Hand-over note: autonomous floor sweeper, after the visit to the rental firm

The customer hires cleaning machines to warehouses, depots and halls by the week. They want a sweeper robot that works alone among racking. Their hirers are untrained, knock the machines about and ring up when anything sticks. We plan 3,000 a year at a works cost of 4,500 euros.

**Work**
- Dry floors under a roof, with dust and litter up to a 66 mm drinks can.
- It sweeps at least 600 mm wide and reaches past its own sides, to the foot of a rack.
- 35 litres or 15 kg of litter. One person takes the full load to the skip without carrying it.
- At least 1 m/s. Four hours of work on a charge, and recharged within four.
- Ramps of 7 degrees, where it must also stand with the power off. Door sills 20 mm high.

**Size**
- The parking bays are 1,000 mm long from the wall and 850 wide, under a shelf at 550.
- No more than 75 kg empty, for two people and a van.
- The docks exist already: 29.2 V, 16 A, two sprung pins on the centre line, 188.5 and 222.5 mm above the floor. They sit on an arm that holds them 100 mm off the wall.

**Hard use**
- When one fails in an aisle, one person pushes it out, standing upright. Allow for a 300 N shove.
- Brushes and filter are changed at the rental counter without tools.

**Our side**
We make cleaning machines and have our own sheet-metal and moulding shops. There is no money for progressive dies at this volume. We have two welders, so the frame must go together without measuring.

The designer's answer:

**What the floor and the ramp ask**

I assume 65 kg empty, so 80 kg with litter, or 785 N. On 7 degrees that pulls back with 785 × 0.122 = 96 N. With about 16 N of rolling resistance, a tyre of 85 mm radius needs 112 × 0.085 / 2 = 4.8 N m at each of two wheels.

A 20 mm sill sets the ground clearance: with the brushes just touching the floor, only the running wheels, rubber and bristles lie below 22 mm. A 66 mm can sets the height of everything that litter passes on its way to the bin.

**Fitting 35 litres under a 550 mm shelf**

The bin lies behind the roller and takes almost the whole width between the frame's side plates. The filter and fan lie flat on top of it, and the electronics sit on the same ceiling plate. The lidar ends the stack at 488 mm.

A battery under the bin would add 165 mm and reach 653, so it goes ahead of the axle. There it also balances the litter. The pack weighs 103 N and sits 310 mm ahead of the axle. With a wheelbase of 256 mm it puts 125 N on the front wheel, while 147 N of litter, 119 mm behind the axle, takes off only 68 N.

**Driving past the bin**

The axle line runs through the bin's front part. Two gear motors on it, each about 130 mm long, would take 260 of the bin's 412 mm. Hub motors leave that room free. Each gives 7 N m rated against the 4.8 needed, 18 N m at the peak, and 810 degrees a second, which is 1.2 m/s.

A fixed C45 axle carries the stator, and the rim turns on a 6004 and a 6003 bearing. The leads pass through the axle's 10 mm bore. A 6.35 mm steel leg grips the axle by its flats. Each hub has a spring-applied brake of 9 N m: 18 N m in all against 96 × 0.085 = 8.2.

**A third wheel between two brushes**

The front wheel stands 229 mm from each side brush's centre, and the bristles reach 185. That leaves 44 mm. A swivelling wheel of 100 mm with 35 mm of trail sweeps a radius of 85 and would chew the tufts. I use a 100 mm omni wheel in a rigid fork, whose rollers take the turns. A steel wedge ahead of it turns cans aside.

**Brushes that follow the floor**

The side brushes stand 372 mm apart and throw litter inward to a 130 mm roller. They lean 6 degrees forward, so the front tufts touch first. Both brushes share one steel arm, and the roller has its own cradle. Each hangs on an electric ram by a pin in slots, so the ram sets the depth and takes up wear, while a sill lifts the brush freely, by 20 mm or more at the pin. A rigid mount would put that blow into the motors.

- **Side brushes:** the arm weighs about 40 N, so each brush presses with 20 N at most. At a friction of 0.5 that asks 20 × 0.5 × 0.175 = 1.75 N m; the gear motor gives 2.7.
- **Roller:** the cradle weighs about 60 N. All of it on the tufts, at the same friction, would ask 60 × 0.5 × 0.065 = 1.95 N m against the 1.1 rated. So the ram stops 4 mm past first touch and carries the rest. The drive is a toothed belt at 3:1.
- **Rams:** 200 N each, against about 65 N for the cradle and less for the arm.

The roller's core is slimmed from 56 to 36 mm across the mouth. Floated up 14 degrees, its underside is 71 mm above the floor, and about 67 remains at the ramp. A straight 56 mm core would lose 10 of that and stop the can.

**A bin that walks to the skip**

The polypropylene tub slides out on rails that fall 3 degrees, so it leaves its foam seals at once and tips back on to its own four wheels. A bought telescopic handle pulls it like a suitcase. From about a third of its length the floor and wheels rise 7 degrees to clear the foot of a ramp. A steel brace on each side takes the wheel loads. A sprung flap closes the mouth as the bin leaves.

**The shove**

The handle folds flat on the deck, which the shelf demands. Raised 50 degrees and drawn out 250 mm, its grip stands about 990 mm high. A 300 N push bends each arm with about 75 N m where its slot begins. The slotted 26 × 32 × 1.5 box has a section modulus near 1,200 mm³, so the stress is about 63 MPa. 6063-T6 yields at about 170.

**What 3,000 a year pays for**

- **Frame:** S235 sheet and plate, laser-cut, bent where needed and welded. Stamping would need the dies we cannot buy. Tabs in slots with 0.1 mm of play, or pins, locate every plate, so the welders measure nothing.
- **Covers:** PC-ABS, moulded with walls of 2.5 to 3 mm and draft; the large ones are painted.
- **Small hard-worked pieces:** glass-filled nylon for the toggles, tabs and brush discs.
- **Rims, caps, hinge blocks, knuckles:** die-cast A380; at 6,000 of each the die pays. Only seats, the caps' spigots, bores and threads are machined.
- **Handle tubes:** sawn or bent 6063 box section. Skirts and seals are die-cut.
- **Bought:** motors, brakes, rams, roller, bristle rings, fan, filter, battery, sensors, screen and computer.

**Wires**

One drive board on the ceiling plate feeds everything, with fuses and relays for the heavy branches. Leads to the arm and cradle are tied under the hinge beam and then hang in slack loops. Ties keep the hub motors' leads off the tyres. The dock's contacts lie above the bumper, so docking does not press its switch.

**Assembly and the rental counter**

The frame is welded and coated first. Then come rails and latch, roller module, front wheel, brush arm and hub motors, followed by fan, electronics, battery and sensor bridge. The bin, shells, nose, decks, handle and top cover close it, and the side brushes go on last.

For a new roller, the right door lifts off its magnets, two toggles open, and the end plate and roller draw out sideways. A side brush hangs on one thumb screw. Two turn buttons free the filter.

**Check against the brief**

- **Bay:** met. 742 mm of 850 over the bristles, 488 of 550 high, and 938 of 1,000 from the wall when docked.
- **Mass:** 65 kg estimated against 75; to be weighed.
- **Swept width:** about 700 mm with the bristles pressed, against a body of about 600; to be tested.
- **35 litres:** met only when filled to the rim. 401 × 327 × 276 mm, less 1.1 litres for the rising floor, is 35.1. The way in over the open flap must stay free, so the load in sweeping isn't shown: it has to be tried, and the tub enlarged if it falls short. With its floor 4 mm higher the tub would hold only 34.6. The price is ground clearance: on its own wheels the tub has 8 mm under it.
- **15 kg, wheeled to the skip:** met on a level floor, on four wheels for 40 kg each. Missed at a 20 mm sill, which grounds a tub with 8 mm under it: wheels that drop as the bin leaves have to be worked out.
- **66 mm can:** about 1 mm to spare; to be tested.
- **Speed:** met, 1.2 m/s against 1.
- **Four hours:** expected. 1,152 Wh / 232 W = 5.0 h, but the mean draw is an estimate; to be tested.
- **Recharge:** met. 45 Ah / 16 A = 2.8 h, against 4.
- **7 degree ramp:** met, driving and standing. The tail clears 9.5 degrees.
- **20 mm sill:** not met from rest on every floor. With about 250 N on the front wheel it needs 250 × 1.33 = 333 N. The motors give 424, but the tyres need a friction of 0.86. Under a full bin they carry 604 N, and to climb in their turn need 604 × 0.055 = 33 N m of 36 and a friction of 0.84. On smoother floors it needs a run-up; to be tested. The drive program takes every sill at half speed, as the 47 J of full speed would batter a front wheel rated for 60 kg. At 0.6 m/s it carries 12 J, and the lift takes 5 at the front wheel and then 8 at the tyres, with the motors pushing all the while; what the blow eats, and whether the front wheel bears it, is part of that test. If it fails, a larger front wheel and tyres are needed.
- **Dock:** met, contacts at 188.5 and 222.5 mm.
- **Pushing out:** met, also with a flat battery. Rolling and lowered brushes drag with at most 16 + 100 × 0.5 = 66 N. The brakes hold without power, so their release button needs some: 6 Wh frees both 18 W brakes for ten minutes. A reserve battery of 15 Wh, behind the fan, feeds that button when the main one is flat.
- **300 N shove:** missed. The arms hold it and the hinge pins are to be tested, but a blocked robot tips on to its nose at about 638 × 156 / 990 = 100 N. A leg with a wheel, folded down ahead of the nose by the raised handle, must catch it: 600 mm before the centre of mass it holds 638 × 600 / 990 = 387 N, with over a quarter in hand for the estimated mass and a bin left out. Its linkage and its place between the side brushes have to be worked out.
- **Changes without tools:** met for roller and filter. The side brushes' thumb screws have a locking patch, so whether fingers always free them is to be tested; if not, larger heads must replace the 24 mm ones.
- **Dry floors:** met; it is not sealed against rain.
- **Frame without measuring:** met by tabs and pins.
- **Alone among racking:** not shown. Lidar, cameras and bumper are drawn; the stopping distance and the protection of people have to be worked out, and the covers tested for knocks.
- **4,500 euros:** not costed; every piece has to be priced before release. The laser-cut frame, bought drives and single fixed front wheel serve it.

The model that follows has neither the leg against tipping nor the bin's dropping wheels yet. We will not release it until a shove no longer tips it and sills are passed.

design.py (build123d, millimetres) builds the pieces and their assembly, and ends with product, the parts list, where each made piece names the folder of its shop programs. Its other words: bodies: what moves as one, the first standing still; joins: how the copies of a body hold; joints: a tree, each at 0 in the pose drawn; stops: copies that meet at the end of a range; loops: pins that close a linkage; couples: gears, screws, belts and cables; followers: pushed along until they touch; rolls: how it runs on the floor; springs: their two ends; cables: drawn only; order: each copy with the way it comes from, and how far; show: about six seconds of the product at work; along: threaded on before the wire is fixed; bends: pressed aside as the other moves; carries: the load of its use; yearly: how many are made in a year; spec: the ratings, loads, sizes and flows of such a product; drives: what moves each axis; tools: tool points with their payload. Part 1 of 5:

FILE: design.py
"""Autonomous floor sweeper: two side brushes, a cross roller, a 35 litre bin and two hub motors.
The nose points to -y and the robot's left to +x; y counts from the bumper's switch, just behind its face."""
import functools
import math

from build123d import *


CUT, KEEP = Mode.SUBTRACT, Mode.INTERSECT
EAST, BACK, UP = Vector(1, 0, 0), Vector(0, 1, 0), Vector(0, 0, 1)
SIDES = (1, -1)  # left, right
CLEAR = {3: 3.4, 4: 4.5, 5: 5.5, 6: 6.6, 8: 9}  # clearance holes, ISO 273 medium
SEAT = {3: 4.2, 4: 5.4, 5: 6.4}  # holes for self-clinching nuts and standoffs
STOUT, THICK = 6.35, 7.94  # plate where it is bent across its face or tapped
WALL, GAP, PANE = 3, 0.8, 2  # of the moulded covers; the seam between two of them; the acrylic of their windows
PLATE, SHEET, BEND, TUBE_WALL = 3.04, 2.66, 3.2, 1.5  # stock thicknesses, the inner bend radius and the wall of box sections


# ---------------------------------------------------------------- drawing aids
def outline(points, inset=0.0):
    """A face in XY through corners (u, v) or (u, v, radius), drawn in by inset all round."""
    spots = [Vector(p[0], p[1]) for p in points]
    hand = math.copysign(1, sum(a.cross(b).Z for a, b in zip(spots, spots[1:] + spots[:1])))
    turns = []
    for k, (spot, given) in enumerate(zip(spots, points)):
        a, b = (spot - spots[k - 1]).normalized(), (spots[(k + 1) % len(spots)] - spot).normalized()
        spot += UP.cross(a + b) * (hand * inset / (1 + a.dot(b)))
        radius = max(given[2] - inset * hand * math.copysign(1, a.cross(b).Z), 0.3) if len(given) > 2 and given[2] else 0
        half = math.radians(a.get_angle(b)) / 2
        reach = radius * math.tan(half)
        turns.append((spot - a * reach, spot + (b - a).normalized() * (radius / math.cos(half) - radius) if radius else None, spot + b * reach))
    edges = []
    for (start, middle, end), after in zip(turns, turns[1:] + turns[:1]):
        edges += [Edge.make_three_point_arc(start, middle, end)] if middle is not None else []
        edges += [Edge.make_line(end, after[0])] if (after[0] - end).length > 1e-6 else []
    return Face(Wire(edges))


def rect(u0, u1, v0, v1, radius=0):
    return [(u0, v0, radius), (u1, v0, radius), (u1, v1, radius), (u0, v1, radius)]


def both(half):
    """A symmetric outline from its half at +u."""
    return [*half, *[(-p[0], *p[1:]) for p in half[::-1] if p[0]]]


def across(axis, at):
    """The sketch plane square to an axis; its coordinates are (y, z), (x, z) or (x, y)."""
    return {"x": Plane.YZ.offset(at), "y": Plane.XZ.offset(-at), "z": Plane.XY.offset(at)}[axis]


def prism(axis, points, start, end, inset=0.0, draft=0.0):
    """An outline drawn along an axis; with draft it narrows toward the end."""
    first = across(axis, start) * outline(points, inset)
    if not draft:
        return Solid.extrude(first, {"x": EAST, "y": BACK, "z": UP}[axis] * (end - start))
    last = across(axis, end) * outline(points, inset + abs(end - start) * math.tan(math.radians(draft)))
    return Solid.make_loft([first.outer_wire(), last.outer_wire()], True)


def block(x0, x1, y0, y1, z0, z1):
    return Solid.make_box(abs(x1 - x0), abs(y1 - y0), abs(z1 - z0), Plane((min(x0, x1), min(y0, y1), min(z0, z1))))


def rod(at, way, d, length, draft=0.0):
    """A round from a point along a way; with draft it narrows toward its end."""
    plane = Plane(at, z_dir=way)
    return Solid.make_cone(d / 2, d / 2 - length * math.tan(math.radians(draft)), length, plane) if draft else Solid.make_cylinder(d / 2, length, plane)


def turned(profile):
    """A body of revolution about z from corners (radius, z) or (radius, z, fillet)."""
    return Solid.revolve(Plane.XZ * outline(profile), 360, Axis.Z)


def holes(axis, spots, d, start, end, draft=0.0):
    """Rounds along an axis at spots of its sketch plane: holes to cut, or bosses to add."""
    way = {"x": EAST, "y": BACK, "z": UP}[axis] * math.copysign(1, end - start)
    return [rod(across(axis, start).from_local_coords(spot), way, d, abs(end - start), draft) for spot in spots]


def strip(path, thick):
    """The section of a bent sheet along its centre line."""
    spots, sides = [Vector(p) for p in path], ([], [])
    for k, spot in enumerate(spots):
        ways = [(spots[n + 1] - spots[n]).normalized() for n in (k - 1, k) if 0 <= n < len(spots) - 1]
        a, b = ways[0], ways[-1]
        for side, hand in zip(sides, SIDES):
            corner = spot + UP.cross(a + b) * (hand * thick / 2 / (1 + a.dot(b)))
            side.append((corner.X, corner.Y, (len(ways) - 1) * (BEND + thick * (a.cross(b).Z * hand < 0))))
    return sides[0] + sides[1][::-1]


def slot(a, b, width):
    """A round-ended outline from centre a to centre b."""
    a, b = Vector(a), Vector(b)
    along = (b - a).normalized() * (width / 2)
    side = UP.cross(along)
    return [(p.X, p.Y, width / 2) for p in (a - along - side, b + along - side, b + along + side, a - along + side)]


def mirrored(spots):
    return [(side * u, *rest) for u, *rest in spots for side in SIDES]


def ring(count, radius, start=0):
    return [(radius * math.cos(a), radius * math.sin(a)) for a in (math.radians(start + k * 360 / count) for k in range(count))]


def grid(us, vs):
    return [(u, v) for u in us for v in vs]


def other_hand(part):
    with BuildPart() as twin:
        add(part.mirror(Plane.YZ))
    return twin.part


def fair(half):
    """A fair curve across the centre plane from the control points of its left half, closed by a chord."""
    points = [Vector(-p.X, p.Y, p.Z) for p in half[:0:-1]] + half
    spans = len(points) - 3
    return Wire([Edge.make_bspline(points, [0] * 3 + list(range(spans + 1)) + [spans] * 3, 3), Edge.make_line(points[-1], points[0])])


def hull(lines, wall=0.0, blends=(), lid=False):
    """A symmetric solid spanned between character lines, listed from the lowest up; the first and last are level.
    wall: the room inside a shell that thick. blends: (line, share) rounds that crease. lid: the top is a wall too."""
    net = [[Vector(p) for p in line] for line in lines]
    hand = math.copysign(1, net[0][-1].Y - net[0][0].Y)

    def inward(j, i):
        row = net[j]
        along = EAST if i == 0 else (row[i] - row[i - 1]).normalized() + ((row[i + 1] - row[i]).normalized() if i + 1 < len(row) else Vector())
        normals = [(net[k + 1][i] - net[k][i]).cross(along).normalized() * hand for k in (j - 1, j) if 0 <= k < len(net) - 1]
        if len(normals) == 1 and not (lid and j):
            level = Vector(normals[0].X, normals[0].Y, 0)
            return level / level.dot(level)
        a, b = (*normals, -UP)[:2]
        return (a + b) / (1 + a.dot(b))

    net = [[p + inward(j, i) * wall for i, p in enumerate(row)] for j, row in enumerate(net)]
    bands, last = [], net[0]
    for j, row in enumerate(net[1:], 1):
        if share := dict(blends).get(j):
            below = [p + (q - p) * share for p, q in zip(row, net[j - 1])]
            above = [p + (q - p).normalized() * min((b - p).length, 0.8 * (q - p).length) for p, q, b in zip(row, net[j + 1], below)]
            bands += [[last, below], [below, [(a + p * 2 + b) / 4 for a, p, b in zip(above, row, below)], above]]
            last = above
        else:
            bands.append([last, row])
            last = row
    faces = [face for band in bands for face in Shell.make_loft([fair(row) for row in band], len(band) == 2).faces()]
    return Solid(Shell([*faces, Face(fair(net[0])), Face(fair(net[-1]))])).fix()


def line(plan, heights):
    """A character line from its plan and its heights (one for all, or one for each point)."""
    return [(*p, z) for p, z in zip(plan, heights if isinstance(heights, list) else [heights] * len(plan))]


def between(a, b, share):
    return tuple(u + (v - u) * share for u, v in zip(a, b))


def finer(half):
    """The same fair curve from twice as many control points."""
    points = [Vector(-half[1][0], *half[1][1:])] + [Vector(p) for p in half]
    return [tuple(p) for a, b, c in zip(points, points[1:], points[2:]) for p in ((a + b * 6 + c) / 8, (b + c) / 2)] + [half[-1]]


def swung(point, about, degrees):
    """A point of a side view, turned about a pivot."""
    return tuple(Vector(about) + (Vector(point) - Vector(about)).rotate(Axis.Z, degrees))[:2]


# ---------------------------------------------------------------- the skin
WAIST, DECK = 410, 447  # top of the nose and side shells; top of the decks
AXLE_Y, TYRE_D = 508, 170
AXLE_Z = TYRE_D / 2

SKIRT = [(0, 10), (60, 10), (115, 10), (165, 7), (208, 12), (252, 32), (281, 66), (289, 100), (290, 130), (291, 175), (292, 240), (293, 300)]
BUMPER = [(0, 4), (60, 4), (115, 2), (165, -2), (210, 4), (256, 26), (285, 63), (293, 100), (294, 130), (295, 175), (296, 240), (297, 300)]
BUMPER_LOW = [114, 114, 114, 114, 115, 119, 126, 133, 139, 150, 165, 180]
BUMPER_HIGH = [144, 144, 144, 144, 146, 152, 160, 168, 176, 189, 210, 229]
NOSE_FOOT = [(0, 15, 162), (60, 15, 162), (115, 20, 162), (165, 32, 164), (203, 47, 168), (238, 72, 177), (260, 102, 188), (269, 130, 196), (273, 175, 208), (276, 240, 227), (278, 300, 246), (279, 330, 252)]
NOSE_TOP = [(0, 54), (56, 55), (112, 63), (165, 73), (200, 84), (222, 98), (234, 114), (241, 132), (252, 175), (262, 240), (266, 300), (267, 330)]
# the snout: a flat fascia in a chamfered frame, whose sides run back into the cheeks
SNOUT_CHIN = [(0, 13.5, 184), (30, 13.5, 184), (60, 14, 184), (95, 16, 184), (130, 20, 184), (158, 26, 184), (182, 29, 184), (203, 30, 184), (209, 32, 184), (221, 44, 185), (226, 53, 187), (241, 79, 196), (254, 102, 204)]
FASCIA_TOP = [(0, 8, 265), (30, 8, 265), (60, 8, 265), (95, 8, 265), (130, 8, 265), (160, 8, 265), (190, 8.5, 264), (205, 10, 253), (210, 15, 238), (221, 32, 234), (225.5, 45, 234), (238, 77.5, 238), (251, 102, 242)]
SNOUT_EDGE = [(0, 11, 277), (30, 11, 277), (60, 11, 277), (95, 11, 277), (130, 12, 277), (165, 13, 277), (196, 15, 277), (211, 19, 267), (217, 23, 257), (221, 28, 253), (225, 41, 253), (237, 77, 260), (248, 102, 264)]
SNOUT_ROOT = [(0, 20, 290), (30, 20, 290), (60, 22, 290), (95, 26, 290), (125, 32, 290), (155, 41, 292), (184, 50, 295), (208, 63, 301), (222, 74, 306), (229, 81, 308), (234, 88, 308), (240, 98, 308), (244, 106, 308)]


def on_cheek(line_, share):
    """A line of the snout, run on along the plain cheek at that share of its height."""
    return line_ + [between(foot, top, share) for foot, top in list(zip(finer(NOSE_FOOT), finer(line(NOSE_TOP, WAIST + 3))))[len(line_):]]


NOSE_LINES = [*map(finer, (line(SKIRT, 70), line(SKIRT, BUMPER_LOW), line(BUMPER, BUMPER_HIGH), NOSE_FOOT)),
              on_cheek(SNOUT_CHIN, 0.08), on_cheek(FASCIA_TOP, 0.25), on_cheek(SNOUT_EDGE, 0.35), on_cheek(SNOUT_ROOT, 0.54), finer(line(NOSE_TOP, WAIST + 3))]

HAUNCH = [(0, 824), (70, 823), (140, 820), (205, 815), (262, 797), (296, 758), (300, 700), (300, 640), (300, 580), (300, 520),
          (300, 475), (299, 440), (287, 400), (282, 350), (284, 300), (288, 240), (292, 175), (294, 130), (294, 100)]
HAUNCH_Z = [324, 324, 323, 321, 317, 309, 294, 275, 256, 239, 218, 186, 180, 212, 227, 210, 189, 176, 168]
SHOULDER = [(0, 786, 376), (70, 785, 376), (135, 781, 376), (190, 773, 375), (236, 755, 373), (263, 722, 369), (268, 680, 358), (269, 630, 339), (270, 575, 319), (271, 520, 298),
            (272, 475, 281), (273, 440, 270), (274, 400, 262), (276, 350, 256), (277, 300, 246), (276, 240, 227), (273, 175, 208), (269, 130, 196), (261, 100, 188)]
SIDE_TOP = [(0, 779), (70, 778), (135, 775), (188, 767), (232, 749), (260, 718), (266, 680), (267, 630), (267, 575), (267, 520),
            (267, 475), (267, 440), (267, 400), (267, 350), (266, 300), (262, 240), (252, 175), (241, 130), (230, 100)]
SILL = HAUNCH[:-3] + [(290, 175), (290, 130), (290, 100)]
SIDE_LINES = [line(SILL, 95), line(HAUNCH, HAUNCH_Z), SHOULDER, line(SIDE_TOP, WAIST + 3)]

BIN_PLAN = HAUNCH[:7] + [(300, 660), (300, 638), (300, 630), (300, 622), (300, 600), (300, 550), (300, 490)]
BIN_BELLY = [(0, 820), (70, 819), (140, 816), (203, 810), (257, 792), (292, 754), (298, 700)] + BIN_PLAN[7:]
SCOOP = [(0, 816), (70, 815), (140, 812), (202, 806), (254, 789), (286, 752), (291, 700), (291, 660), (291, 638), (292, 630)] + BIN_PLAN[10:]
SCOOP_TOP = [230, 230, 231, 232, 234, 234, 222, 209, 202, 199, 197, 197, 197, 197]
BIN_HEEL = [(0, 811), (70, 810), (140, 807), (200, 801), (250, 783), (282, 750), (289, 700)] + [(290, y) for _, y in BIN_PLAN[7:]]
BIN_LINES = [line(BIN_HEEL, 34), line(BIN_BELLY, [76, 76, 76, 75, 73, 70, 65, 62] + [60] * 6), line(BIN_BELLY, 160), line(SCOOP, 174), line(SCOOP, SCOOP_TOP),
             line(BIN_PLAN, [z + 9 for z in SCOOP_TOP]), line(BIN_PLAN, 330)]

BAND = [(0, -4), (60, -4), (116, -5), (167, -9), (213, -3), (261, 19), (293, 59), (301, 100), (302, 130), (303, 175), (304, 240), (305, 300)]
BAND_ROOT = [(x * 0.99, y + 3) for x, y in SKIRT]
BAND_LINES = [line(BAND_ROOT, 100), line(BAND_ROOT, [z - 2 for z in BUMPER_LOW]), line(BAND, [z + 3 for z in BUMPER_LOW]), line(BAND, [z - 7 for z in BUMPER_HIGH]),
              line([(x * 0.99, y + 3) for x, y in BUMPER], [z + 1 for z in BUMPER_HIGH]), line([(x * 0.2, y * 0.5 + 150) for x, y in BUMPER], 240)]

COVER_RIM = [(0, 52), (24, 52), (48, 53), (72, 56), (98, 60), (124, 64), (165, 72), (201, 83), (223, 97), (235, 114), (242, 132), (253, 175), (263, 240), (267, 300), (268, 440)]
COVER_RIM_Z = [438, 438, 438, 427, 412, 407, 407, 407, 407, 407, 407, 407, 407, 407, 407]
COVER_CROWN = [(0, 85), (24, 85), (48, 87), (72, 92), (96, 98), (120, 102), (154, 108), (182, 117), (200, 129), (211, 143), (218, 159), (229, 194), (239, 247), (243, 302), (244, 440)]
COVER_FLAT = [(0, 150), (20, 150), (40, 150), (60, 151), (80, 152), (100, 154), (124, 158), (146, 163), (163, 170), (175, 179), (183, 191), (194, 215), (204, 255), (208, 304), (209, 440)]
COVER_LINES = [line([(x * 1.004, y - 1) for x, y in COVER_RIM], 398), line(COVER_RIM, COVER_RIM_Z), line(COVER_CROWN, [445, 445, 445, 444] + [443] * 11), line(COVER_FLAT, DECK)]


@functools.cache
def nose_body(wall=0.0):
    return hull(NOSE_LINES, wall, ((3, 0.12), (4, 0.4)))


@functools.cache
def side_body(wall=0.0):
    return hull(SIDE_LINES, wall, ((2, 0.35),))


@functools.cache
def bin_body(wall=0.0):
    return hull(BIN_LINES, wall)


@functools.cache
def cover_body(wall=0.0):
    return hull(COVER_LINES, wall, ((2, 0.6),), lid=True)


# ---------------------------------------------------------------- the castor and the side brushes' gear motor, from their data sheets
# The castor is an omni wheel in a rigid fork: its rollers take the turns, and it stays in the gap behind the two side brushes
CASTOR_D = 100  # wheel diameter: five times the step of 20 that it climbs
CASTOR_H = 125  # total height, floor to plate top
CASTOR_PL = 77  # plate length, across the wheel
CASTOR_PW = 67  # plate width
CASTOR_PT = 2.5  # plate thickness
CASTOR_HX = 61.5  # bolt holes apart, along the plate's length
CASTOR_HY = 51.5  # bolt holes apart, along its width
CASTOR_HOLE = 8.2  # bolt hole
CASTOR_HUB = 34  # hub length, between the fork's legs
CASTOR_AXLE = 8  # axle bolt
CASTOR_T = 2.5  # fork sheet thickness
CASTOR_ROW = 7.5  # each of the two rows of rollers from the middle
CASTOR_ROLLERS = 6  # in a row
CASTOR_ROLLER_D = 16  # at a roller's middle
CASTOR_ROLLER_L = 28  # its length
CASTOR_PIN = 4  # its pin
CASTOR_PITCH_R = (CASTOR_D - CASTOR_ROLLER_D) / 2
CASTOR_SEATS = [Rot(0, 0, (k + (side < 0) / 2) * 360 / CASTOR_ROLLERS) * Pos(0, -CASTOR_PITCH_R, side * CASTOR_ROW) * Rot(0, 90, 0) for side in SIDES for k in range(CASTOR_ROLLERS)]


def make_castor_fork():
    """From the top of its plate; the axle lies along x."""
    axle, half = CASTOR_D / 2 - CASTOR_H, CASTOR_HUB / 2
    leg = both([(CASTOR_PW / 2 - 4, -CASTOR_PT), (1.2 * CASTOR_AXLE, axle - 1.3 * CASTOR_AXLE, CASTOR_AXLE)])
    with BuildPart() as fork:
        add(prism("z", rect(-CASTOR_PL / 2, CASTOR_PL / 2, -CASTOR_PW / 2, CASTOR_PW / 2, 6), -CASTOR_PT, 0))
        add(holes("z", CASTOR_BOLTS, CASTOR_HOLE, -CASTOR_PT, 0), mode=CUT)
        add(holes("x", [(0, axle)], CASTOR_AXLE, -half, half))
        for side in SIDES:  # a leg, and the bolt's head or nut
            add(prism("x", leg, side * half, side * (half + CASTOR_T)))
            add(prism("x", moved(ring(6, 0.94 * CASTOR_AXLE), (0, axle)), side * (half + CASTOR_T), side * (half + CASTOR_T + 0.65 * CASTOR_AXLE)))
    return fork.part


def make_castor_wheel():
    """About z: two spiders, each with the pins of a row of rollers."""
    gap, end = CASTOR_ROLLER_D / 2 + 0.6, CASTOR_ROLLER_L / 2 + 0.2
    with BuildPart() as wheel:
        add([rod((0, 0, side * 0.5), UP * side, CASTOR_D - 6, 2 * CASTOR_ROW - 3) for side in SIDES])
        add([seat * block(-CASTOR_ROW, CASTOR_ROW, -gap, gap, -end, end) for seat in CASTOR_SEATS], mode=CUT)
        add([seat * rod((0, 0, -end - 1), UP, CASTOR_PIN, 2 * end + 2) for seat in CASTOR_SEATS])
        add(rod((0, 0, 0.2 - CASTOR_HUB / 2), UP, 3 * CASTOR_AXLE, CASTOR_HUB - 0.4))
        Hole(CASTOR_AXLE / 2 + 0.05)
    return wheel.part


def make_castor_roller():
    """About z: a barrel, whose outline is part of the wheel's circle."""
    bore, half = CASTOR_PIN / 2 + 0.05, CASTOR_ROLLER_L / 2
    end = math.sqrt((CASTOR_D / 2) ** 2 - half ** 2) - CASTOR_PITCH_R
    with BuildPart() as roller:
        with BuildSketch(Plane.XZ):
            with BuildLine():
                Polyline((end, half), (bore, half), (bore, -half), (end, -half))
                ThreePointArc((end, -half), (CASTOR_ROLLER_D / 2, 0), (end, half))
            make_face()
        revolve(axis=Axis.Z)
    return roller.part


GEARED_D = 42  # gearbox diameter
GEARED_MOTOR = 41.8  # motor diameter
GEARED_GEAR = 50  # gearbox length, longer with each stage
GEARED_CAN = 67  # motor length behind it
GEARED_ENC = 14  # encoder's length behind the motor, without its plug; 0 without one
GEARED_SHAFT = 8  # shaft diameter
GEARED_FLAT = 7  # shaft thickness at the flat
GEARED_CUT = 16  # length of the flat
GEARED_E = 22  # shaft length from the front face
GEARED_BOSS = 25  # centring boss diameter
GEARED_BH = 2.5  # centring boss height
GEARED_PCD = 32  # bolt circle
GEARED_N = 4  # tapped holes
GEARED_MS = 4  # thread of the holes
GEARED_DEEP = 8  # depth of the holes


def make_geared_gearbox():
    with BuildPart() as box:
        with Locations((0, 0, -GEARED_GEAR / 2)):
            Cylinder(GEARED_D / 2, GEARED_GEAR)
        chamfer(box.edges(), 0.4)
        with BuildSketch(Plane.XY.offset(-GEARED_DEEP - 1), Plane.XY.offset(2 - GEARED_GEAR)):
            Circle(GEARED_D / 2)
            Circle(GEARED_D / 2 - 0.4, mode=Mode.SUBTRACT)
        extrude(amount=0.5, mode=Mode.SUBTRACT)  # joints of front cover, ring gear and motor flange
        with Locations((0, 0, GEARED_BH / 2)):
            Cylinder(GEARED_BOSS / 2, GEARED_BH)
        with PolarLocations(GEARED_PCD / 2, GEARED_N, 45):
            Cylinder(GEARED_MS / 2, 2 * GEARED_DEEP, mode=Mode.SUBTRACT)
        Cylinder(GEARED_SHAFT / 2 + 0.1, 2 * GEARED_DEEP, mode=Mode.SUBTRACT)
    return box.part


def make_geared_motor():
    end = -GEARED_GEAR - GEARED_CAN
    with BuildPart() as motor:
        with Locations((0, 0, end + GEARED_CAN / 2)):
            Cylinder(GEARED_MOTOR / 2, GEARED_CAN)
        fillet(motor.edges().group_by(Axis.Z)[0], GEARED_MOTOR * 0.03)
        with Locations((0, 0, end + GEARED_CAN * 0.45)):
            Cylinder(GEARED_MOTOR / 2 + 0.08, GEARED_CAN * 0.6)  # flux ring rolled round the can
        if GEARED_ENC:
            with Locations((0, 0, end - GEARED_ENC / 2)):
                Cylinder(GEARED_MOTOR * 0.45, GEARED_ENC)  # encoder under its cap
            with Locations((0, -GEARED_MOTOR * 0.2, end - GEARED_ENC - 2)):
                Box(15, 5, 5)  # six-way plug
            with Locations((0, -GEARED_MOTOR * 0.2, end - GEARED_ENC - 3)):
                Box(13, 3.6, 4, mode=Mode.SUBTRACT)
        else:
            with Locations((0, 0, end - 1)):
                Cylinder(GEARED_MOTOR * 0.16, 2)  # rear bearing
            with Locations((GEARED_MOTOR * 0.33, 0, end - 2.5), (-GEARED_MOTOR * 0.33, 0, end - 2.5)):
                Box(0.5, GEARED_MOTOR * 0.09, 7)  # terminals
    return motor.part


def make_geared_shaft():
    with BuildPart() as shaft:
        with Locations((0, 0, (GEARED_E - GEARED_DEEP) / 2)):
            Cylinder(GEARED_SHAFT / 2, GEARED_E + GEARED_DEEP)
        chamfer(shaft.edges().group_by(Axis.Z)[-1], 0.4)
        with Locations((GEARED_FLAT, 0, GEARED_E - GEARED_CUT / 2)):
            Box(GEARED_SHAFT, GEARED_SHAFT, GEARED_CUT, mode=Mode.SUBTRACT)  # the flat
    return shaft.part


# ---------------------------------------------------------------- layout
FRAME_X = 218  # inner face of the side plates
FRAME_OUT = FRAME_X + PLATE
FLOOR_Z, CEILING_Z, BEAM_TOP, TOP_Z = 160, 310, 388.4, 399
FLOOR_TOP, CEILING_TOP, TOP_TOP = FLOOR_Z + PLATE, CEILING_Z + SHEET, TOP_Z + PLATE
BULKHEAD_Y = 451
CARRIER_X = 250  # inner face of the sheets that carry the side shells
CARRIER_OUT = CARRIER_X + SHEET
BUSH_FLANGE = 2  # between a swinging plate and the frame
SWING_X = FRAME_OUT + BUSH_FLANGE
SWING_OUT, LATCH_OUT = SWING_X + PLATE, SWING_X + STOUT

WHEEL_X, TYRE_W = 240, 48  # the tyre's inner face
CASTOR_BRACKET_L, CASTOR_BRACKET_X = 74, 52
CASTOR_Y = 252
CASTOR_BOLTS = grid((-CASTOR_HX / 2, CASTOR_HX / 2), (-CASTOR_HY / 2, CASTOR_HY / 2))
WELD_NUT_PILOT, WELD_NUT_H = 10.5, 5.6  # DIN 929 M8: no spanner reaches into the castor's bracket

BRUSH_X, BRUSH_Y, BRUSH_Z = 186, 118, 75  # middle of a side brush's rim
BRUSH_LEAN = 6
BRUSH_PLANE = Pos(0, BRUSH_Y, BRUSH_Z) * Rot(BRUSH_LEAN, 0, 0)
ARM_PIVOT, BRUSH_LIFT = (130, 58), 4.9  # in the brushes' plane; degrees up to the arm's stop
BRUSH_PIVOT = tuple((BRUSH_PLANE * Pos(0, *ARM_PIVOT)).position)[1:]
GEAR_MOTOR_BOLTS = ring(GEARED_N, GEARED_PCD / 2, 45)

ROLLER_Y, ROLLER_D, ROLLER_L, ROLLER_PLAY = 376, 130, 436, 3  # the length between the hubs' rims, and the roller's end play there
ROLLER_Z = ROLLER_D / 2
ROLLER_PIVOT, ROLLER_LIFT, HOOD_TOP = (283, 108), 18, 142  # the hood meets its stops at that many degrees
MOUTH_X, SILL_Z, MOUTH_TOP = 180, 47, 170  # of the way from the roller into the bin
PORTAL_FOOT, PORTAL_TOP, RAMP_SCREWS = 44, 166, mirrored([(205, 68)])
FINGER_X, FINGER_TIP, FINGER_TOP = 160, 549, 146  # they hold the bin's flap open

# Brush arm and roller hang on their rams by pins in slots: a ram sets the depth and follows the wear, and a step lifts them freely
RAM_IN, RAM_STROKE, LUG_H, EYE_W = 107, 30, 15, 11.8  # both lift rams, pin to pin when drawn in
FLOAT, FORK_H, FORK_W = 23, 32, 13  # a pin's travel in its slots; its height at their top; the room between them
BRUSH_PRESS, ROLLER_PRESS = 8, 4  # in sweeping a ram stands so much further out than at the bristles' first touch
BRUSH_RAM_X, ROLLER_RAM_X, ARM_LUG_Y = 88, -60, -20
HOOD_PIN, CEILING_PIN, WALL_PIN_Z = (352, HOOD_TOP + FORK_H), (312, CEILING_Z - LUG_H), 272

# every welded plate is located by tabs in slots, or by pins
TAB_PLAY, LUG_TAB = 0.1, 10
FLOOR_TABS, CEILING_TABS, BULKHEAD_TABS = [(150, 180), (245, 270)], [(335, 365), (700, 730)], [(205, 230), (270, 295)]  # from, to
BEAM_TAB, TOP_TABS, WALL_TABS, RIB_TABS, BRACKET_TAB = (283, 298), [(400, 430), (560, 590)], [(-135, -105), (120, 140)], [(-180, -150), (150, 180)], (-15, 15)
LEG_PINS, BRIDGE_PINS = [(464, 280), (532, 110)], mirrored([(16, 66)])

BATTERY_W, BATTERY_Y, BATTERY_L, BATTERY_H = 300, 112, 172, 165
STRAP_SCREWS = mirrored([(172, 223)])
BRIDGE_Y, BRIDGE_Z, BRIDGE_W = 84, BEAM_TOP + 20, 100  # the sensor bridge's front face and the underside of its top
BRIDGE_TOP = BRIDGE_Z + PLATE
BRIDGE_FEET, BRIDGE_POSTS, COVER_POSTS = mirrored([(32, 66)]), mirrored([(40, 345)]), mirrored([(19, 243), (19, 285)])
LIDAR_Y, SKY_Y, LENS_Z, DEPTH_Z, BROW_Z = 331, 169, 381, 325, 422
LIDAR_SCREWS, SKY_SCREWS, BROW_SCREWS = mirrored([(22, LIDAR_Y - 22), (22, LIDAR_Y + 22)]), mirrored([(13, SKY_Y)]), mirrored([(30, 104)])
FACE_SCREWS = mirrored([(13, LENS_Z)]) + [(0, DEPTH_Z - 18), (0, DEPTH_Z + 18)]
LASER_X, LASER_Y, LASER_Z = 185, 60, 207
LASER_SCREWS = mirrored([(LASER_X - 11, LASER_Y), (LASER_X + 11, LASER_Y)])

NOSE_UPPER, NOSE_LOWER, NOSE_FRONT = (145, 347), (105, 122), (119, 102)  # the nose's screws: (y, z), (y, z), (x, z)
NOSE_UPPER_X, NOSE_LOWER_X, NOSE_FRONT_Y = FRAME_OUT + 25, 283.5, 44  # the faces that they draw it against
EAR, EAR_X = (262, 141), FRAME_OUT + 60
DECK_SCREWS, REAR_SCREWS = mirrored([(237, y) for y in (365, 500, 625)]), mirrored([(168, 657)])
SCREEN_SCREWS = mirrored([(122, 478), (122, 622)])

HINGE_Y, HINGE_Z, HANDLE_SWING = 302, 419, 50
HINGE_Y0, HINGE_Y1, HINGE_Z0 = 273, 331, 388  # the gap in the covers for a hinge block
HANDLE_X, HANDLE_Z = 244.5, 431  # centre line of an arm
HINGE_SCREWS = (302, 320)

BIN_X, BIN_FRONT, BIN_BACK, BIN_Z0, BIN_Z1, BIN_DRAFT = 206, 458, 796, 27, 306, 1  # 35 litres
BIN_KNEE, BIN_RISE = 580, 7  # from there its floor rises by so many degrees, with its wheels: the tail clears the foot of a ramp of 9.5
BIN_FALL, RAIL_TOP = 3, 301  # the rails fall to the rear: the bin leaves its seal at once, and then tips back on to its wheels
TRACK = Pos(0, BIN_FRONT, RAIL_TOP) * Rot(-BIN_FALL, 0, 0)  # y runs along the top of the rails
RAIL_W, RAIL_H, RAIL_L, RAIL_LEAD, RAIL_HOLES = 8, 10, 328, 60, (24, 97, 222, 296)  # the rear end is cut to a ramp, so many degrees from square
RAIL_SCREWS = [tuple((TRACK * Pos(0, run, -RAIL_H / 2)).position)[1:] for run in RAIL_HOLES]
LATCH_PIVOT, LATCH_ARM, LATCH_SWING, LATCH_PIN = (500, 270), 140, 2.5, 6
CATCH_AT = (LATCH_PIVOT[0] + LATCH_ARM, LATCH_PIVOT[1])
LATCH_PLAY = 1.2  # between the catch's heel and the latch's pin, with the bin home
SPRING_LOW, SPRING_HIGH, SPRING_X = (568, 205), (568, LATCH_PIVOT[1]), 235
RELEASE_AT, CHARGER_AT, GROMMET_D = (350, 294), (390, 294), 18  # brake release and charging socket, behind the left flap
FILTER_Y, FILTER_W, FILTER_L, FILTER_H = 600, 300, 200, 25
PLENUM_TOP, FAN_X = 352, 65
PLENUM_SCREWS, FILTER_CATCHES = (mirrored([(FILTER_W / 2 + 13, FILTER_Y + y) for y in ys]) for ys in ((-80, 80), (0,)))
FAN_SCREWS = ring(3, 80, 60)
BOARD_AT, BOARD_W, BOARD_L = (-123, 394), 170, 170
BOARD_HOLES = grid((-80, 0, 80), (-80,)) + grid((-80, -20, 80), (80,)) + [(-80, -16), (0, 10), (55, -7)]
SOCKETS = {"battery": (-62, -76), "dock": (-24, -76), "left brush": (22, -77), "right brush": (56, -77), "servo power": (-62, -16), "charger": (-74, 4), "roller": (-68, 38), "fan": (-44, 38),
           "stop": (-66, 78), "power": (-50, 78), "computer power": (-35, 78), "release": (2, 78), "brakes": (20, 78), "reserve": (38, 78), "brush ram": (78, -65), "roller ram": (78, -48),
           "left laser": (78, -32), "right laser": (78, -18), "battery bus": (78, -4), "servo bus": (78, 10), "computer bus": (78, 24), "presence": (67, -39), "fill": (67, -23),
           "bumper": (67, -9), "lamp": (67, 2), "left light": (67, 13), "right light": (67, 24)}  # from the board's middle
FUSES_AT = [(-66, -63), (-14, -63)]  # their holders have a peg
LAMP_SOCKET, BUMPER_LEAD = (-100, 238), (-70, 129.5)
COMPUTER_AT, SERVO_AT, UNIT_EARS = (32, 374), (152, 374), grid((-35, 35), (-64, 64))
SPEAKER_AT, FILL_AT, PRESENCE_AT = (-120, 735), (0, 750), (150, 280)
RESERVE_AT, RESERVE_EAR, RESERVE_H = (115, 762), 63, 18  # the reserve battery, which frees the brakes of a flat robot
LANE, CLIP_H = 291, 6.6  # cables drop between the battery and the ceiling plate; a tie mount holds them so far off its face
LOOM_Z = BEAM_TOP - THICK - CLIP_H
LOOMS = {"left brush": ((BRUSH_X, 275), 297.5), "right brush": ((-BRUSH_X, 255), 297.5), "roller": ((-180, LANE), 356), "roller ram": ((-10, LANE), 316)}  # end of the run under the beam; y of its tie
WHEEL_TIES = [(457, 255), (AXLE_Y, 182)]  # they keep a hub motor's lead off the tyre


def moved(spots, to):
    return [(u + to[0], v + to[1], *rest) for u, v, *rest in spots]


def ears(at, reach):
    return moved([(-reach, 0), (reach, 0)], at)


TRAY_SCREWS, ACCESS = moved(BOARD_HOLES, BOARD_AT) + moved(UNIT_EARS, COMPUTER_AT) + moved(UNIT_EARS, SERVO_AT), 9  # a driver reaches them through holes this wide


# ---------------------------------------------------------------- frame: laser-cut steel, MIG-welded
def tab_slot(axis, u, v, start, end):
    """The slot for a tab that spans u and v of the sketch plane."""
    return prism(axis, rect(*sorted(u), *sorted(v)), start, end, -TAB_PLAY)


def lug_slots(axis, faces, at, start, end):
    """The slots for the tabs of lugs, whose faces toward -x are given."""
    return [tab_slot(axis, (x, x + PLATE), (at - LUG_TAB / 2, at + LUG_TAB / 2), start, end) for x in faces]


def lug_face(x):
    return x - 6 - PLATE


def fork_faces(x):
    return x - FORK_W / 2 - PLATE, x + FORK_W / 2


def make_side_plate():
    stop = [swung((y, HOOD_TOP), ROLLER_PIVOT, ROLLER_LIFT) for y in (334, 348)]  # the lifted hood lands here
    under = BEAM_TOP - THICK
    edge = [(132, FLOOR_Z - 6), (215, FLOOR_Z - 6, 10), (232, 126, 14), (272, 94, 14), (297, 94, 13), (297, 114, 13), (290, 150, 10), stop[0], (*stop[1], 2), (290, 205, 20), (305, 258, 15), (415, 258, 15),
            (425, 194, 10), (446, 194, 5), (446, 48, 8), (552, 48, 15), (590, 248, 25), (655, 248, 25), (790, 268, 8), (790, 318, 8), (738, 372, 20), (735, TOP_Z),
            (368, TOP_Z), (368, under), (132, under, 15)]
    rise = LATCH_ARM * math.sin(math.radians(LATCH_SWING))
    with BuildPart() as plate:
        add(prism("x", edge, 0, PLATE))
        add([block(0, PLATE, *BEAM_TAB, under, BEAM_TOP - 1), *[block(0, PLATE, *tab, TOP_Z, TOP_Z + SHEET) for tab in TOP_TABS]])
        for window in (rect(165, 265, 195, 355, 15), rect(325, 505, 330, 372, 15), rect(580, 700, 338, 378, 15), rect(488, 545, 140, 235, 15)):
            add(prism("x", window, 0, PLATE), mode=CUT)
        add(prism("x", rect(CATCH_AT[0] - 5, CATCH_AT[0] + 5, CATCH_AT[1] - LATCH_PIN / 2, CATCH_AT[1] + rise + LATCH_PIN / 2, 1.5), 0, PLATE), mode=CUT)  # the latch's two stops
        add([tab_slot("x", tab, heights, 0, PLATE) for tabs, heights in ((FLOOR_TABS, (FLOOR_Z, FLOOR_TOP)), (CEILING_TABS, (CEILING_Z, CEILING_TOP))) for tab in tabs], mode=CUT)
        add([tab_slot("x", (BULKHEAD_Y, BULKHEAD_Y + SHEET), tab, 0, PLATE) for tab in BULKHEAD_TABS], mode=CUT)
        for spots, d in (([(AXLE_Y, AXLE_Z)], 34), (RAIL_SCREWS, CLEAR[3]), (LEG_PINS, 5), ([RELEASE_AT, CHARGER_AT], GROMMET_D),
                         ([BRUSH_PIVOT, ROLLER_PIVOT, LATCH_PIVOT], 6), ([NOSE_UPPER, EAR], SEAT[4]), ([SPRING_LOW], 4), ([CEILING_PIN], 16)):
            add(holes("x", spots, d, 0, PLATE), mode=CUT)
    return plate.part


RIB_Y = CASTOR_Y - CASTOR_BRACKET_L / 2 - PLATE
PLOUGH_Y, PLOUGH_SPREAD, PLOUGH_FOOT, PLOUGH_L, PLOUGH_TAB = 163, 30, 48, 55, (28, 42)  # its point; degrees of a wing from the middle; its lower edge; a wing's length and tab


def plough_wing(side, *runs):
    """Points on the centre line of a wing, so far from the point."""
    return [swung((0, PLOUGH_Y + run), (0, PLOUGH_Y), -side * PLOUGH_SPREAD) for run in runs]


def make_floor_plate():
    mid, ear, back = FLOOR_Z + PLATE / 2, NOSE_LOWER[0], BATTERY_Y + BATTERY_L + 1 + PLATE / 2
    with BuildPart() as floor:
        add(prism("z", both([(212, 53, 12), (250, ear - 9), (274, ear - 9), (274, ear + 9), (250, ear + 9), (FRAME_X, 129), (FRAME_X, 278)]), FLOOR_Z, FLOOR_TOP))
        add([block(-FRAME_OUT, FRAME_OUT, *tab, FLOOR_Z, FLOOR_TOP) for tab in FLOOR_TABS])
        add(prism("x", strip([(270, mid), (back, mid), (back, 195)], PLATE), -FRAME_X, FRAME_X))  # carries the castor's load to the side plates, and stops the battery
        add(prism("x", strip([(60, mid), (NOSE_FRONT_Y + PLATE / 2, mid), (NOSE_FRONT_Y + PLATE / 2, NOSE_FRONT[1] - 7)], PLATE), -160, 160))  # takes the bumper's load
        add(prism("y", both([(108, 90), (100, 120, 12)]), 40, 50), mode=CUT)
        for side in SIDES:  # ears for the nose
            add(prism("y", strip([(side * 270, mid), (side * (NOSE_LOWER_X - PLATE / 2), mid), (side * (NOSE_LOWER_X - PLATE / 2), NOSE_LOWER[1] - 8)], PLATE), ear - 9, ear + 9))
            add(prism("y", [(side * 118, 90), (side * 170, 90), (side * 170, 152), (side * 142, 138, 8), (side * 140, 113, 8)], 40, 50), mode=CUT)
            add(prism("z", rect(side * (BRUSH_X - 25), side * (BRUSH_X + 25), 79, 136, 20), FLOOR_Z, FLOOR_TOP), mode=CUT)  # a brush motor stands through
        add(prism("z", rect(BRUSH_RAM_X - 27, BRUSH_RAM_X + 19, 72, 108, 5), FLOOR_Z, FLOOR_TOP), mode=CUT)
        for side in SIDES:
            add(prism("z", rect(side * 40, side * 135, 128, RIB_Y - 12, 15), FLOOR_Z, FLOOR_TOP), mode=CUT)
            add(prism("z", strip(plough_wing(side, *PLOUGH_TAB), SHEET), FLOOR_Z, FLOOR_TOP, -TAB_PLAY), mode=CUT)
        add([tab_slot("z", tab, (y, y + PLATE), FLOOR_Z, FLOOR_TOP) for tabs, y in ((WALL_TABS, BATTERY_Y - PLATE), (RIB_TABS, RIB_Y)) for tab in tabs], mode=CUT)
        add([tab_slot("z", (x - PLATE / 2, x + PLATE / 2), [CASTOR_Y + y for y in BRACKET_TAB], FLOOR_Z, FLOOR_TOP) for x in (-CASTOR_BRACKET_X, CASTOR_BRACKET_X)], mode=CUT)
        add([hole for spots, d in ((STRAP_SCREWS, SEAT[5]), (BRIDGE_FEET, CLEAR[5]), (BRIDGE_PINS, 5), (LASER_SCREWS, CLEAR[3])) for hole in holes("z", spots, d, FLOOR_Z, FLOOR_TOP)], mode=CUT)
        add(holes("x", [NOSE_LOWER], SEAT[4], -290, 290) + holes("y", mirrored([NOSE_FRONT]), SEAT[4], 30, 52), mode=CUT)
    return floor.part


def make_castor_bracket():
    x, base = CASTOR_BRACKET_X, CASTOR_H + PLATE / 2
    with BuildPart() as bracket:
        add(prism("y", strip([(-x, FLOOR_Z), (-x, base), (x, base), (x, FLOOR_Z)], PLATE), -CASTOR_BRACKET_L / 2, CASTOR_BRACKET_L / 2))
        add([block(side * x - PLATE / 2, side * x + PLATE / 2, *BRACKET_TAB, FLOOR_Z, FLOOR_Z + SHEET) for side in SIDES])
        add(holes("z", CASTOR_BOLTS, WELD_NUT_PILOT, CASTOR_H, FLOOR_Z), mode=CUT)
    return bracket.part


def make_floor_rib():
    """Under the floor, across the front of the castor's bracket: it takes the blow of a step."""
    with BuildPart() as rib:
        add(prism("y", both([(208, FLOOR_Z), (208, FLOOR_Z - 12, 5), (90, FLOOR_Z - 30, 40)]), RIB_Y, RIB_Y + PLATE))
        add([block(*tab, RIB_Y, RIB_Y + PLATE, FLOOR_Z, FLOOR_Z + SHEET) for tab in RIB_TABS])
    return rib.part


def make_litter_plough():
    """A wedge ahead of the castor: it turns cans and bottles aside, and they pass to the roller on either hand"""
    with BuildPart() as plough:
        add(prism("z", strip(plough_wing(-1, PLOUGH_L, 0) + plough_wing(1, PLOUGH_L), SHEET), PLOUGH_FOOT, FLOOR_Z))
        add([prism("z", strip(plough_wing(side, *PLOUGH_TAB), SHEET), FLOOR_Z, FLOOR_Z + SHEET) for side in SIDES])
    return plough.part


def make_wheel_leg():
    """Pinned and welded on a side plate: it holds the axle by its flats, and carries the wheel's overhang up to the bulkhead."""
    edge = [(474, 54, 9), (543, 54, 9), (560, 215, 25), (474, 246, 15), (474, 306, 6), (444, 306, 6), (444, 215, 20), (474, 172, 40)]
    with BuildPart() as leg:
        add(prism("x", edge, 0, STOUT))
        add(holes("x", [(AXLE_Y, AXLE_Z)], AXLE_D + 0.3, 0, STOUT)[0] & block(0, STOUT, AXLE_Y - AXLE_FLATS / 2 - 0.15, AXLE_Y + AXLE_FLATS / 2 + 0.15, 0, TYRE_D), mode=CUT)
        add(holes("x", LEG_PINS, 5, 0, STOUT), mode=CUT)
    return leg.part


def make_battery_wall():
    x, y = BATTERY_W / 2 + 0.5 + PLATE / 2, BATTERY_Y - PLATE / 2
    with BuildPart() as wall:
        add(prism("z", strip([(-x, y + 28), (-x, y), (x, y), (x, y + 28)], PLATE), FLOOR_TOP, 285))
        add([block(*tab, BATTERY_Y - PLATE, BATTERY_Y, FLOOR_TOP - SHEET, FLOOR_TOP) for tab in WALL_TABS])
        add([prism("y", rect(-125, 55, 185, 263, 15), 100, 115), *lug_slots("y", [lug_face(BRUSH_RAM_X)], WALL_PIN_Z, 100, 115)], mode=CUT)
    return wall.part


def make_battery_strap():
    x, foot, top = BATTERY_W / 2 + 2 + SHEET / 2, FLOOR_TOP + SHEET / 2, FLOOR_TOP + BATTERY_H + SHEET / 2
    with BuildPart() as strap:
        add(prism("y", strip([(-184, foot), (-x, foot), (-x, top), (x, top), (x, foot), (184, foot)], SHEET), STRAP_SCREWS[0][1] - 15, STRAP_SCREWS[0][1] + 15))
        add(holes("z", STRAP_SCREWS, CLEAR[5], FLOOR_TOP, top), mode=CUT)
    return strap.part


def make_ceiling_plate():
    """Roof of the bin, and the tray for the electronics."""
    with BuildPart() as plate:
        add(prism("z", both([(FRAME_X, 298), (FRAME_X, 800, 12)]), CEILING_Z, CEILING_TOP))
        add([block(-FRAME_OUT, FRAME_OUT, *tab, CEILING_Z, CEILING_TOP) for tab in CEILING_TABS])
        add(lug_slots("z", [lug_face(ROLLER_RAM_X)], CEILING_PIN[0], CEILING_Z, CEILING_TOP), mode=CUT)
        add(prism("z", rect(-FILTER_W / 2, FILTER_W / 2, FILTER_Y - FILTER_L / 2, FILTER_Y + FILTER_L / 2, 6), CEILING_Z, CEILING_TOP, -1), mode=CUT)  # the filter drops out through it
        for spots, d in ((PLENUM_SCREWS + moved(UNIT_EARS, COMPUTER_AT) + moved(UNIT_EARS, SERVO_AT), SEAT[4]), (FILTER_CATCHES, CLEAR[4]),
                         (moved(BOARD_HOLES, BOARD_AT) + ears(SPEAKER_AT, 31) + ears(FILL_AT, 17) + ears(RESERVE_AT, RESERVE_EAR), SEAT[3]), ([FILL_AT], 10)):
            add(holes("z", spots, d, CEILING_Z, CEILING_TOP), mode=CUT)
    return plate.part


def make_bulkhead():
    """A portal between the roller and the bin: the hood's lip wipes its front, and the bin seals on its back."""
    back, z = BULKHEAD_Y + SHEET, FINGER_TOP - SHEET / 2
    finger = strip([(BULKHEAD_Y + SHEET / 2, PORTAL_TOP + 1), (BULKHEAD_Y + SHEET / 2, z), (FINGER_TIP, z)], SHEET)
    with BuildPart() as plate:
        add(prism("y", rect(-FRAME_X, FRAME_X, PORTAL_FOOT, CEILING_Z), BULKHEAD_Y, back))
        add([block(-FRAME_OUT, FRAME_OUT, BULKHEAD_Y, back, *tab) for tab in BULKHEAD_TABS])
        add(prism("y", rect(-MOUTH_X, MOUTH_X, 0, PORTAL_TOP, 4), BULKHEAD_Y, back), mode=CUT)
        add([prism("x", finger, side * FINGER_X - 10, side * FINGER_X + 10) for side in SIDES])
        for spots, d in ((ears(PRESENCE_AT, 17), SEAT[3]), ([PRESENCE_AT], 10), (RAMP_SCREWS, SEAT[4])):
            add(holes("y", spots, d, BULKHEAD_Y, back), mode=CUT)
    return plate.part

def make_hinge_beam():
    """Its ends take the handle's moment outside the side plates; its windows lie over the fuses."""
    under = BEAM_TOP - THICK
    with BuildPart() as beam:
        add(prism("z", both([(160, 292, 10), (175, 274, 10), (259, 274, 3), (259, 331, 3), (244, 331), (244, 365, 5)]), under, BEAM_TOP))
        add(holes("z", mirrored([(HANDLE_X, y) for y in HINGE_SCREWS]), 5, under, BEAM_TOP) + holes("z", BRIDGE_POSTS, 4, under, BEAM_TOP), mode=CUT)
        add([prism("z", rect(side * 78, side * 210, 303, 347, 6), under, BEAM_TOP) for side in SIDES], mode=CUT)
        add([tab_slot("z", (side * (FRAME_OUT - 6), side * FRAME_OUT), BEAM_TAB, under, BEAM_TOP) for side in SIDES], mode=CUT)  # wide enough for the laser; their outer edges locate
        add(holes("z", [(x, y) for x, y in TRAY_SCREWS if y < 320], ACCESS, under, BEAM_TOP), mode=CUT)
    return beam.part


def make_top_plate():
    with BuildPart() as plate:
        add(prism("z", both([(208, 368, 8), (208, 352, 5), (246, 352, 5), (246, 690, 20), (224, 733, 12)]), TOP_Z, TOP_TOP))
        add(prism("z", both([(210, 395, 15), (210, 455, 15), (104, 455, 12), (104, 708, 15)]), TOP_Z, TOP_TOP), mode=CUT)
        add([prism("z", rect(x - 36, x + 36, 485, 635, 12), TOP_Z, TOP_TOP) for x in (-174, 174)], mode=CUT)
        add([tab_slot("z", (side * FRAME_X, side * FRAME_OUT), tab, TOP_Z, TOP_TOP) for side in SIDES for tab in TOP_TABS], mode=CUT)
        add(holes("z", DECK_SCREWS + REAR_SCREWS + SCREEN_SCREWS, SEAT[4], TOP_Z, TOP_TOP), mode=CUT)
        add(holes("z", TRAY_SCREWS + PLENUM_SCREWS, ACCESS, TOP_Z, TOP_TOP), mode=CUT)
    return plate.part


def lug_blank(height):
    """Stands on its foot at y = -height, with its pin along z."""
    return prism("z", both([(LUG_TAB / 2, -height - SHEET), (LUG_TAB / 2, -height), (10.5, -height), (9, 9, 8)]), 0, PLATE)


def make_ram_lug():
    with BuildPart() as lug:
        add(lug_blank(LUG_H))
        Hole(6 / 2)
    return lug.part


def make_slotted_lug():
    """Two of them make the fork that hangs on a ram's lower pin."""
    with BuildPart() as lug:
        add(lug_blank(FORK_H))
        add(prism("z", slot((0, -0.2), (0, 0.2 - FLOAT), 8.4), 0, PLATE), mode=CUT)
    return lug.part


def make_sensor_bridge():
    foot, face, top = FLOOR_TOP + PLATE / 2, BRIDGE_Y + PLATE / 2, BRIDGE_Z + PLATE / 2
    with BuildPart() as bridge:
        add(prism("x", strip([(56, foot), (face, foot), (face, top), (LIDAR_Y + 33, top)], PLATE), -BRIDGE_W / 2, BRIDGE_W / 2))
        add(holes("z", BRIDGE_FEET, SEAT[5], FLOOR_TOP, 170) + holes("z", BRIDGE_PINS, 5.1, FLOOR_TOP, 170), mode=CUT)  # the pins keep the sensors' aim when the bridge has been off
        add(holes("y", FACE_SCREWS, CLEAR[3], 80, 90) + holes("y", [(0, LENS_Z), (0, DEPTH_Z)], 12, 80, 90), mode=CUT)
        add(prism("y", rect(-28, 28, 195, 280, 12), 80, 90), mode=CUT)
        for spots, d in ((LIDAR_SCREWS + SKY_SCREWS + BROW_SCREWS, CLEAR[3]), (BRIDGE_POSTS, CLEAR[4]), (COVER_POSTS, SEAT[4]), ([(0, 104), (0, SKY_Y), (0, LIDAR_Y)], 12)):
            add(holes("z", spots, d, BRIDGE_Z, BRIDGE_TOP), mode=CUT)
    return bridge.part


# ---------------------------------------------------------------- hub motors, about z outward from the tyre's inner face
AXLE_FOOT = FRAME_OUT + STOUT - WHEEL_X  # the collar bears on the wheel leg
AXLE_D, AXLE_FLATS, AXLE_BORE, AXLE_THREAD = 20, 17, 10, 12
INNER_BEARING, OUTER_BEARING, CLIP_Z, AXLE_END = 7, 39.5, 49.5, 52  # 6004 and 6003; the circlip lies against the outer one
CLIP_GROOVE, CLIP_W = 16.2, 1.1  # DIN 471, 17
AXLE = [(5, -35.7), (6, -34.7), (6, -22.5), (4.7, -21.2), (4.7, -18.5), (9.5, -18.5), (10, -18), (10, AXLE_FOOT), (12.5, AXLE_FOOT), (12.5, INNER_BEARING - 1), (12, INNER_BEARING),
        (10.005, INNER_BEARING), (10.005, OUTER_BEARING - 0.5), (9.5, OUTER_BEARING), (8.505, OUTER_BEARING), (8.505, AXLE_END - 0.5), (8, AXLE_END)]  # bearing seats k5
AXLE_PORTS, PORT_D = (-6, 30.5), 9.5  # the leads pass in at the one and out at the other, through rubber bushes
AXLE_BORE_END = (-11, -14)  # the bore is blind, so that no dust gets in by it
BRAKE_Z, BRAKE_SCREWS, DISC_Z, DISC_T, CAP_SPLINES = 40, ring(3, 30, 30), 52.4, 2, 6
BRAKE_D, DISC_D = 104, 91
KEY_W, KEY_ENDS, KEY_FLOOR = 6, (26, 34), 6.5  # DIN 6885 A 6 x 6 x 14
RIM_W, MAGNET_Z, MAGNET_W, MAGNET_D = 46, 13, 28, 114
RIM_BORE = [(21.5, 19), (20.99, 18.5), (20.99, INNER_BEARING), (18.5, INNER_BEARING), (18.5, 0)]  # bearing seat, then the seal's
RIM_SEAT = [(57.5, RIM_W), (MAGNET_D / 2, RIM_W - 0.5), (MAGNET_D / 2, MAGNET_Z), (55.5, MAGNET_Z)]
CAP_BOLTS, CAP_R, CAP_TOP, CAP_SEAT = ring(6, 61), 68.5, 61, RIM_W + 5
CAP_SPIGOT = [(56.5, RIM_W - 3), (56.98, RIM_W - 2.5), (56.98, RIM_W), (58, RIM_W)]
CAP_BORE = [(18, OUTER_BEARING), (17.49, OUTER_BEARING + 0.5), (17.49, CLIP_Z), (15.5, CLIP_Z)]


def make_axle():
    with BuildPart() as axle:
        add(turned([(0, AXLE[0][1]), *AXLE, (AXLE_BORE / 2, AXLE_END), (AXLE_BORE / 2, AXLE_BORE_END[0]), (0, AXLE_BORE_END[1])]))
        add(turned(rect(CLIP_GROOVE / 2, AXLE_D, CLIP_Z, CLIP_Z + CLIP_W)), mode=CUT)
        add([block(side * AXLE_FLATS / 2, side * 15, -15, 15, -18.5, AXLE_FOOT) for side in SIDES], mode=CUT)  # flats take the motor's torque
        add([*holes("y", [(0, z) for z in AXLE_PORTS], PORT_D, 0, 15), make_key()], mode=CUT)
    return axle.part


def make_key():
    with BuildPart() as key:
        add(prism("y", slot(*[(0, z) for z in KEY_ENDS], KEY_W), -KEY_FLOOR, -KEY_FLOOR - KEY_W))
    return key.part


def rim_body(play=0.0):
    """The drum with the six ribs that key the tyre."""
    with BuildPart() as drum:
        add(rod((0, 0, RIM_W), -UP, 124 + 2 * play, RIM_W, 1))
        add(holes("z", CAP_BOLTS, 10 + 2 * play, RIM_W, 0, 1))
    return drum.part


def make_wheel_rim(cast=False):
    with BuildPart() as rim:
        add(rim_body())
        add(turned([(24.5, 19), (25, 4.5, 2), (55.5, 4.5, 2), (56.5, RIM_W), (0, RIM_W), (0, 19)]), mode=CUT)
        add(turned([(0, 0), (17.5, 0), (18, INNER_BEARING + 0.6), (20.2, INNER_BEARING + 0.6), (20.5, 19), (0, 19)]), mode=CUT)
        if not cast:
            add([turned([*bore, (inner, bore[-1][1]), (inner, bore[0][1])]) for bore, inner in ((RIM_BORE, 0), (RIM_SEAT, 50))], mode=CUT)
            add(holes("z", CAP_BOLTS, 4, RIM_W, RIM_W - 10) + holes("z", CAP_BOLTS, 3.3, RIM_W, RIM_W - 13), mode=CUT)
    return rim.part


def make_wheel_cap(cast=False):
    roof = CAP_TOP - 3.5
    collar = [(5.7, roof, 1), (5.5, roof - 1.5), (3.6, roof - 1.5), (3.1, roof - 1), (3.05, roof)]  # centres the encoder's magnet on the axis
    with BuildPart() as cap:
        add(turned([(0, CAP_TOP), (52, CAP_TOP, 6), (CAP_R - 0.3, RIM_W + 4, 2), (CAP_R, RIM_W), *([(57.5, RIM_W), (57.3, RIM_W - 3)] if cast else CAP_SPIGOT[2::-1]), (54, RIM_W - 3), (53.4, roof - 2.5, 2), (48, roof, 4),
                    (21.3, roof, 1.5), (20.8, OUTER_BEARING), (17.1, OUTER_BEARING), (16.8, CLIP_Z - 0.5), (15.5, CLIP_Z - 0.5), (15.2, roof, 1), *collar, (0, roof)]))
        with PolarLocations(0, CAP_SPLINES):  # they turn the brake's disc
            add(prism("z", rect(20, 24, -2, 2), roof + 0.5, DISC_Z - 3, draft=1.5))
        add(turned([(58.2, RIM_W), (58.5, RIM_W + 7, 1), (64.7, RIM_W + 3, 1), (65, RIM_W)]) - holes("z", CAP_BOLTS, 11.5, RIM_W, CAP_TOP, -3), mode=CUT)  # cored between the screws
        add(holes("z", CAP_BOLTS, 8, CAP_SEAT, CAP_TOP, -2) + holes("z", CAP_BOLTS, CLEAR[4], RIM_W, CAP_SEAT, -1.5), mode=CUT)
        if not cast:
            add(turned([*CAP_BORE, (0, CLIP_Z), (0, OUTER_BEARING)]), mode=CUT)
    return cap.part


def make_tyre():
    with BuildPart() as tyre:
        add(turned([(50, 0), (TYRE_D / 2, 0, 5), (TYRE_D / 2, TYRE_W, 5), (CAP_R + 0.3, TYRE_W), (CAP_R + 0.3, RIM_W), (50, RIM_W)]))
        add(rim_body(0.03), mode=CUT)
    return tyre.part


def make_stator():
    """27 wound teeth on a spider, which is keyed on the axle between the bearings."""
    with BuildPart() as stator:
        add(turned([(10.02, 19), (13, 19), (16, 21), (16, 23), (26.5, 23), (26.5, MAGNET_Z + 1), (34, MAGNET_Z + 1), (34, BRAKE_Z), (26.5, BRAKE_Z), (26.5, 26), (16, 26), (16, 37), (11.3, OUTER_BEARING), (10.02, OUTER_BEARING)]))
        with PolarLocations(0, 27):
            add(prism("z", [(33, -3), (48, -4.6), (48, -5.1), (51.7, -5.1), (51.7, 5.1), (48, 5.1), (48, 4.6), (33, 3)], MAGNET_Z - 1, MAGNET_Z + MAGNET_W + 1))
        add([*holes("y", [(0, AXLE_PORTS[1])], PORT_D, 0, 17), block(-KEY_W / 2 - 0.01, KEY_W / 2 + 0.01, 0, -12.8, 18, 43)], mode=CUT)
        add(holes("z", BRAKE_SCREWS, CLEAR[3], MAGNET_Z, BRAKE_Z), mode=CUT)
    return stator.part


def make_brake_field():
    """As sold: coil, springs, armature and end plate. Without current the springs clamp the disc."""
    with BuildPart() as field:
        add(turned([(26.5, BRAKE_Z), (32.8, BRAKE_Z), (32.8, 42.5), (BRAKE_D / 2, 42.5), (BRAKE_D / 2, 54.3), (47.5, 56.5), (26.5, 56.5)]))
        add([turned(rect(26, DISC_D / 2 + 1, DISC_Z - 0.1, DISC_Z + DISC_T + 0.1)), *holes("z", BRAKE_SCREWS, 3, BRAKE_Z, BRAKE_Z + 7)], mode=CUT)
    return field.part


def make_brake_disc():
    with BuildPart() as disc:
        add(turned(rect(21.6, DISC_D / 2, DISC_Z, DISC_Z + DISC_T)))
        with PolarLocations(0, CAP_SPLINES):
            add(block(20, 24.3, -2, 2, DISC_Z, DISC_Z + DISC_T), mode=CUT)
    return disc.part


def make_circlip():
    with BuildPart() as clip:
        add([rod((0, -0.4, CLIP_Z), UP, 20, 1), *holes("z", mirrored([(2.8, 10)]), 4.4, CLIP_Z, CLIP_Z + 1)])
        add([rod((0, 0, CLIP_Z), UP, CLIP_GROOVE, 1), block(-0.7, 0.7, 0, 13, CLIP_Z, CLIP_Z + 1), *holes("z", mirrored([(2.8, 10.2)]), 1.7, CLIP_Z, CLIP_Z + 1)], mode=CUT)
    return clip.part
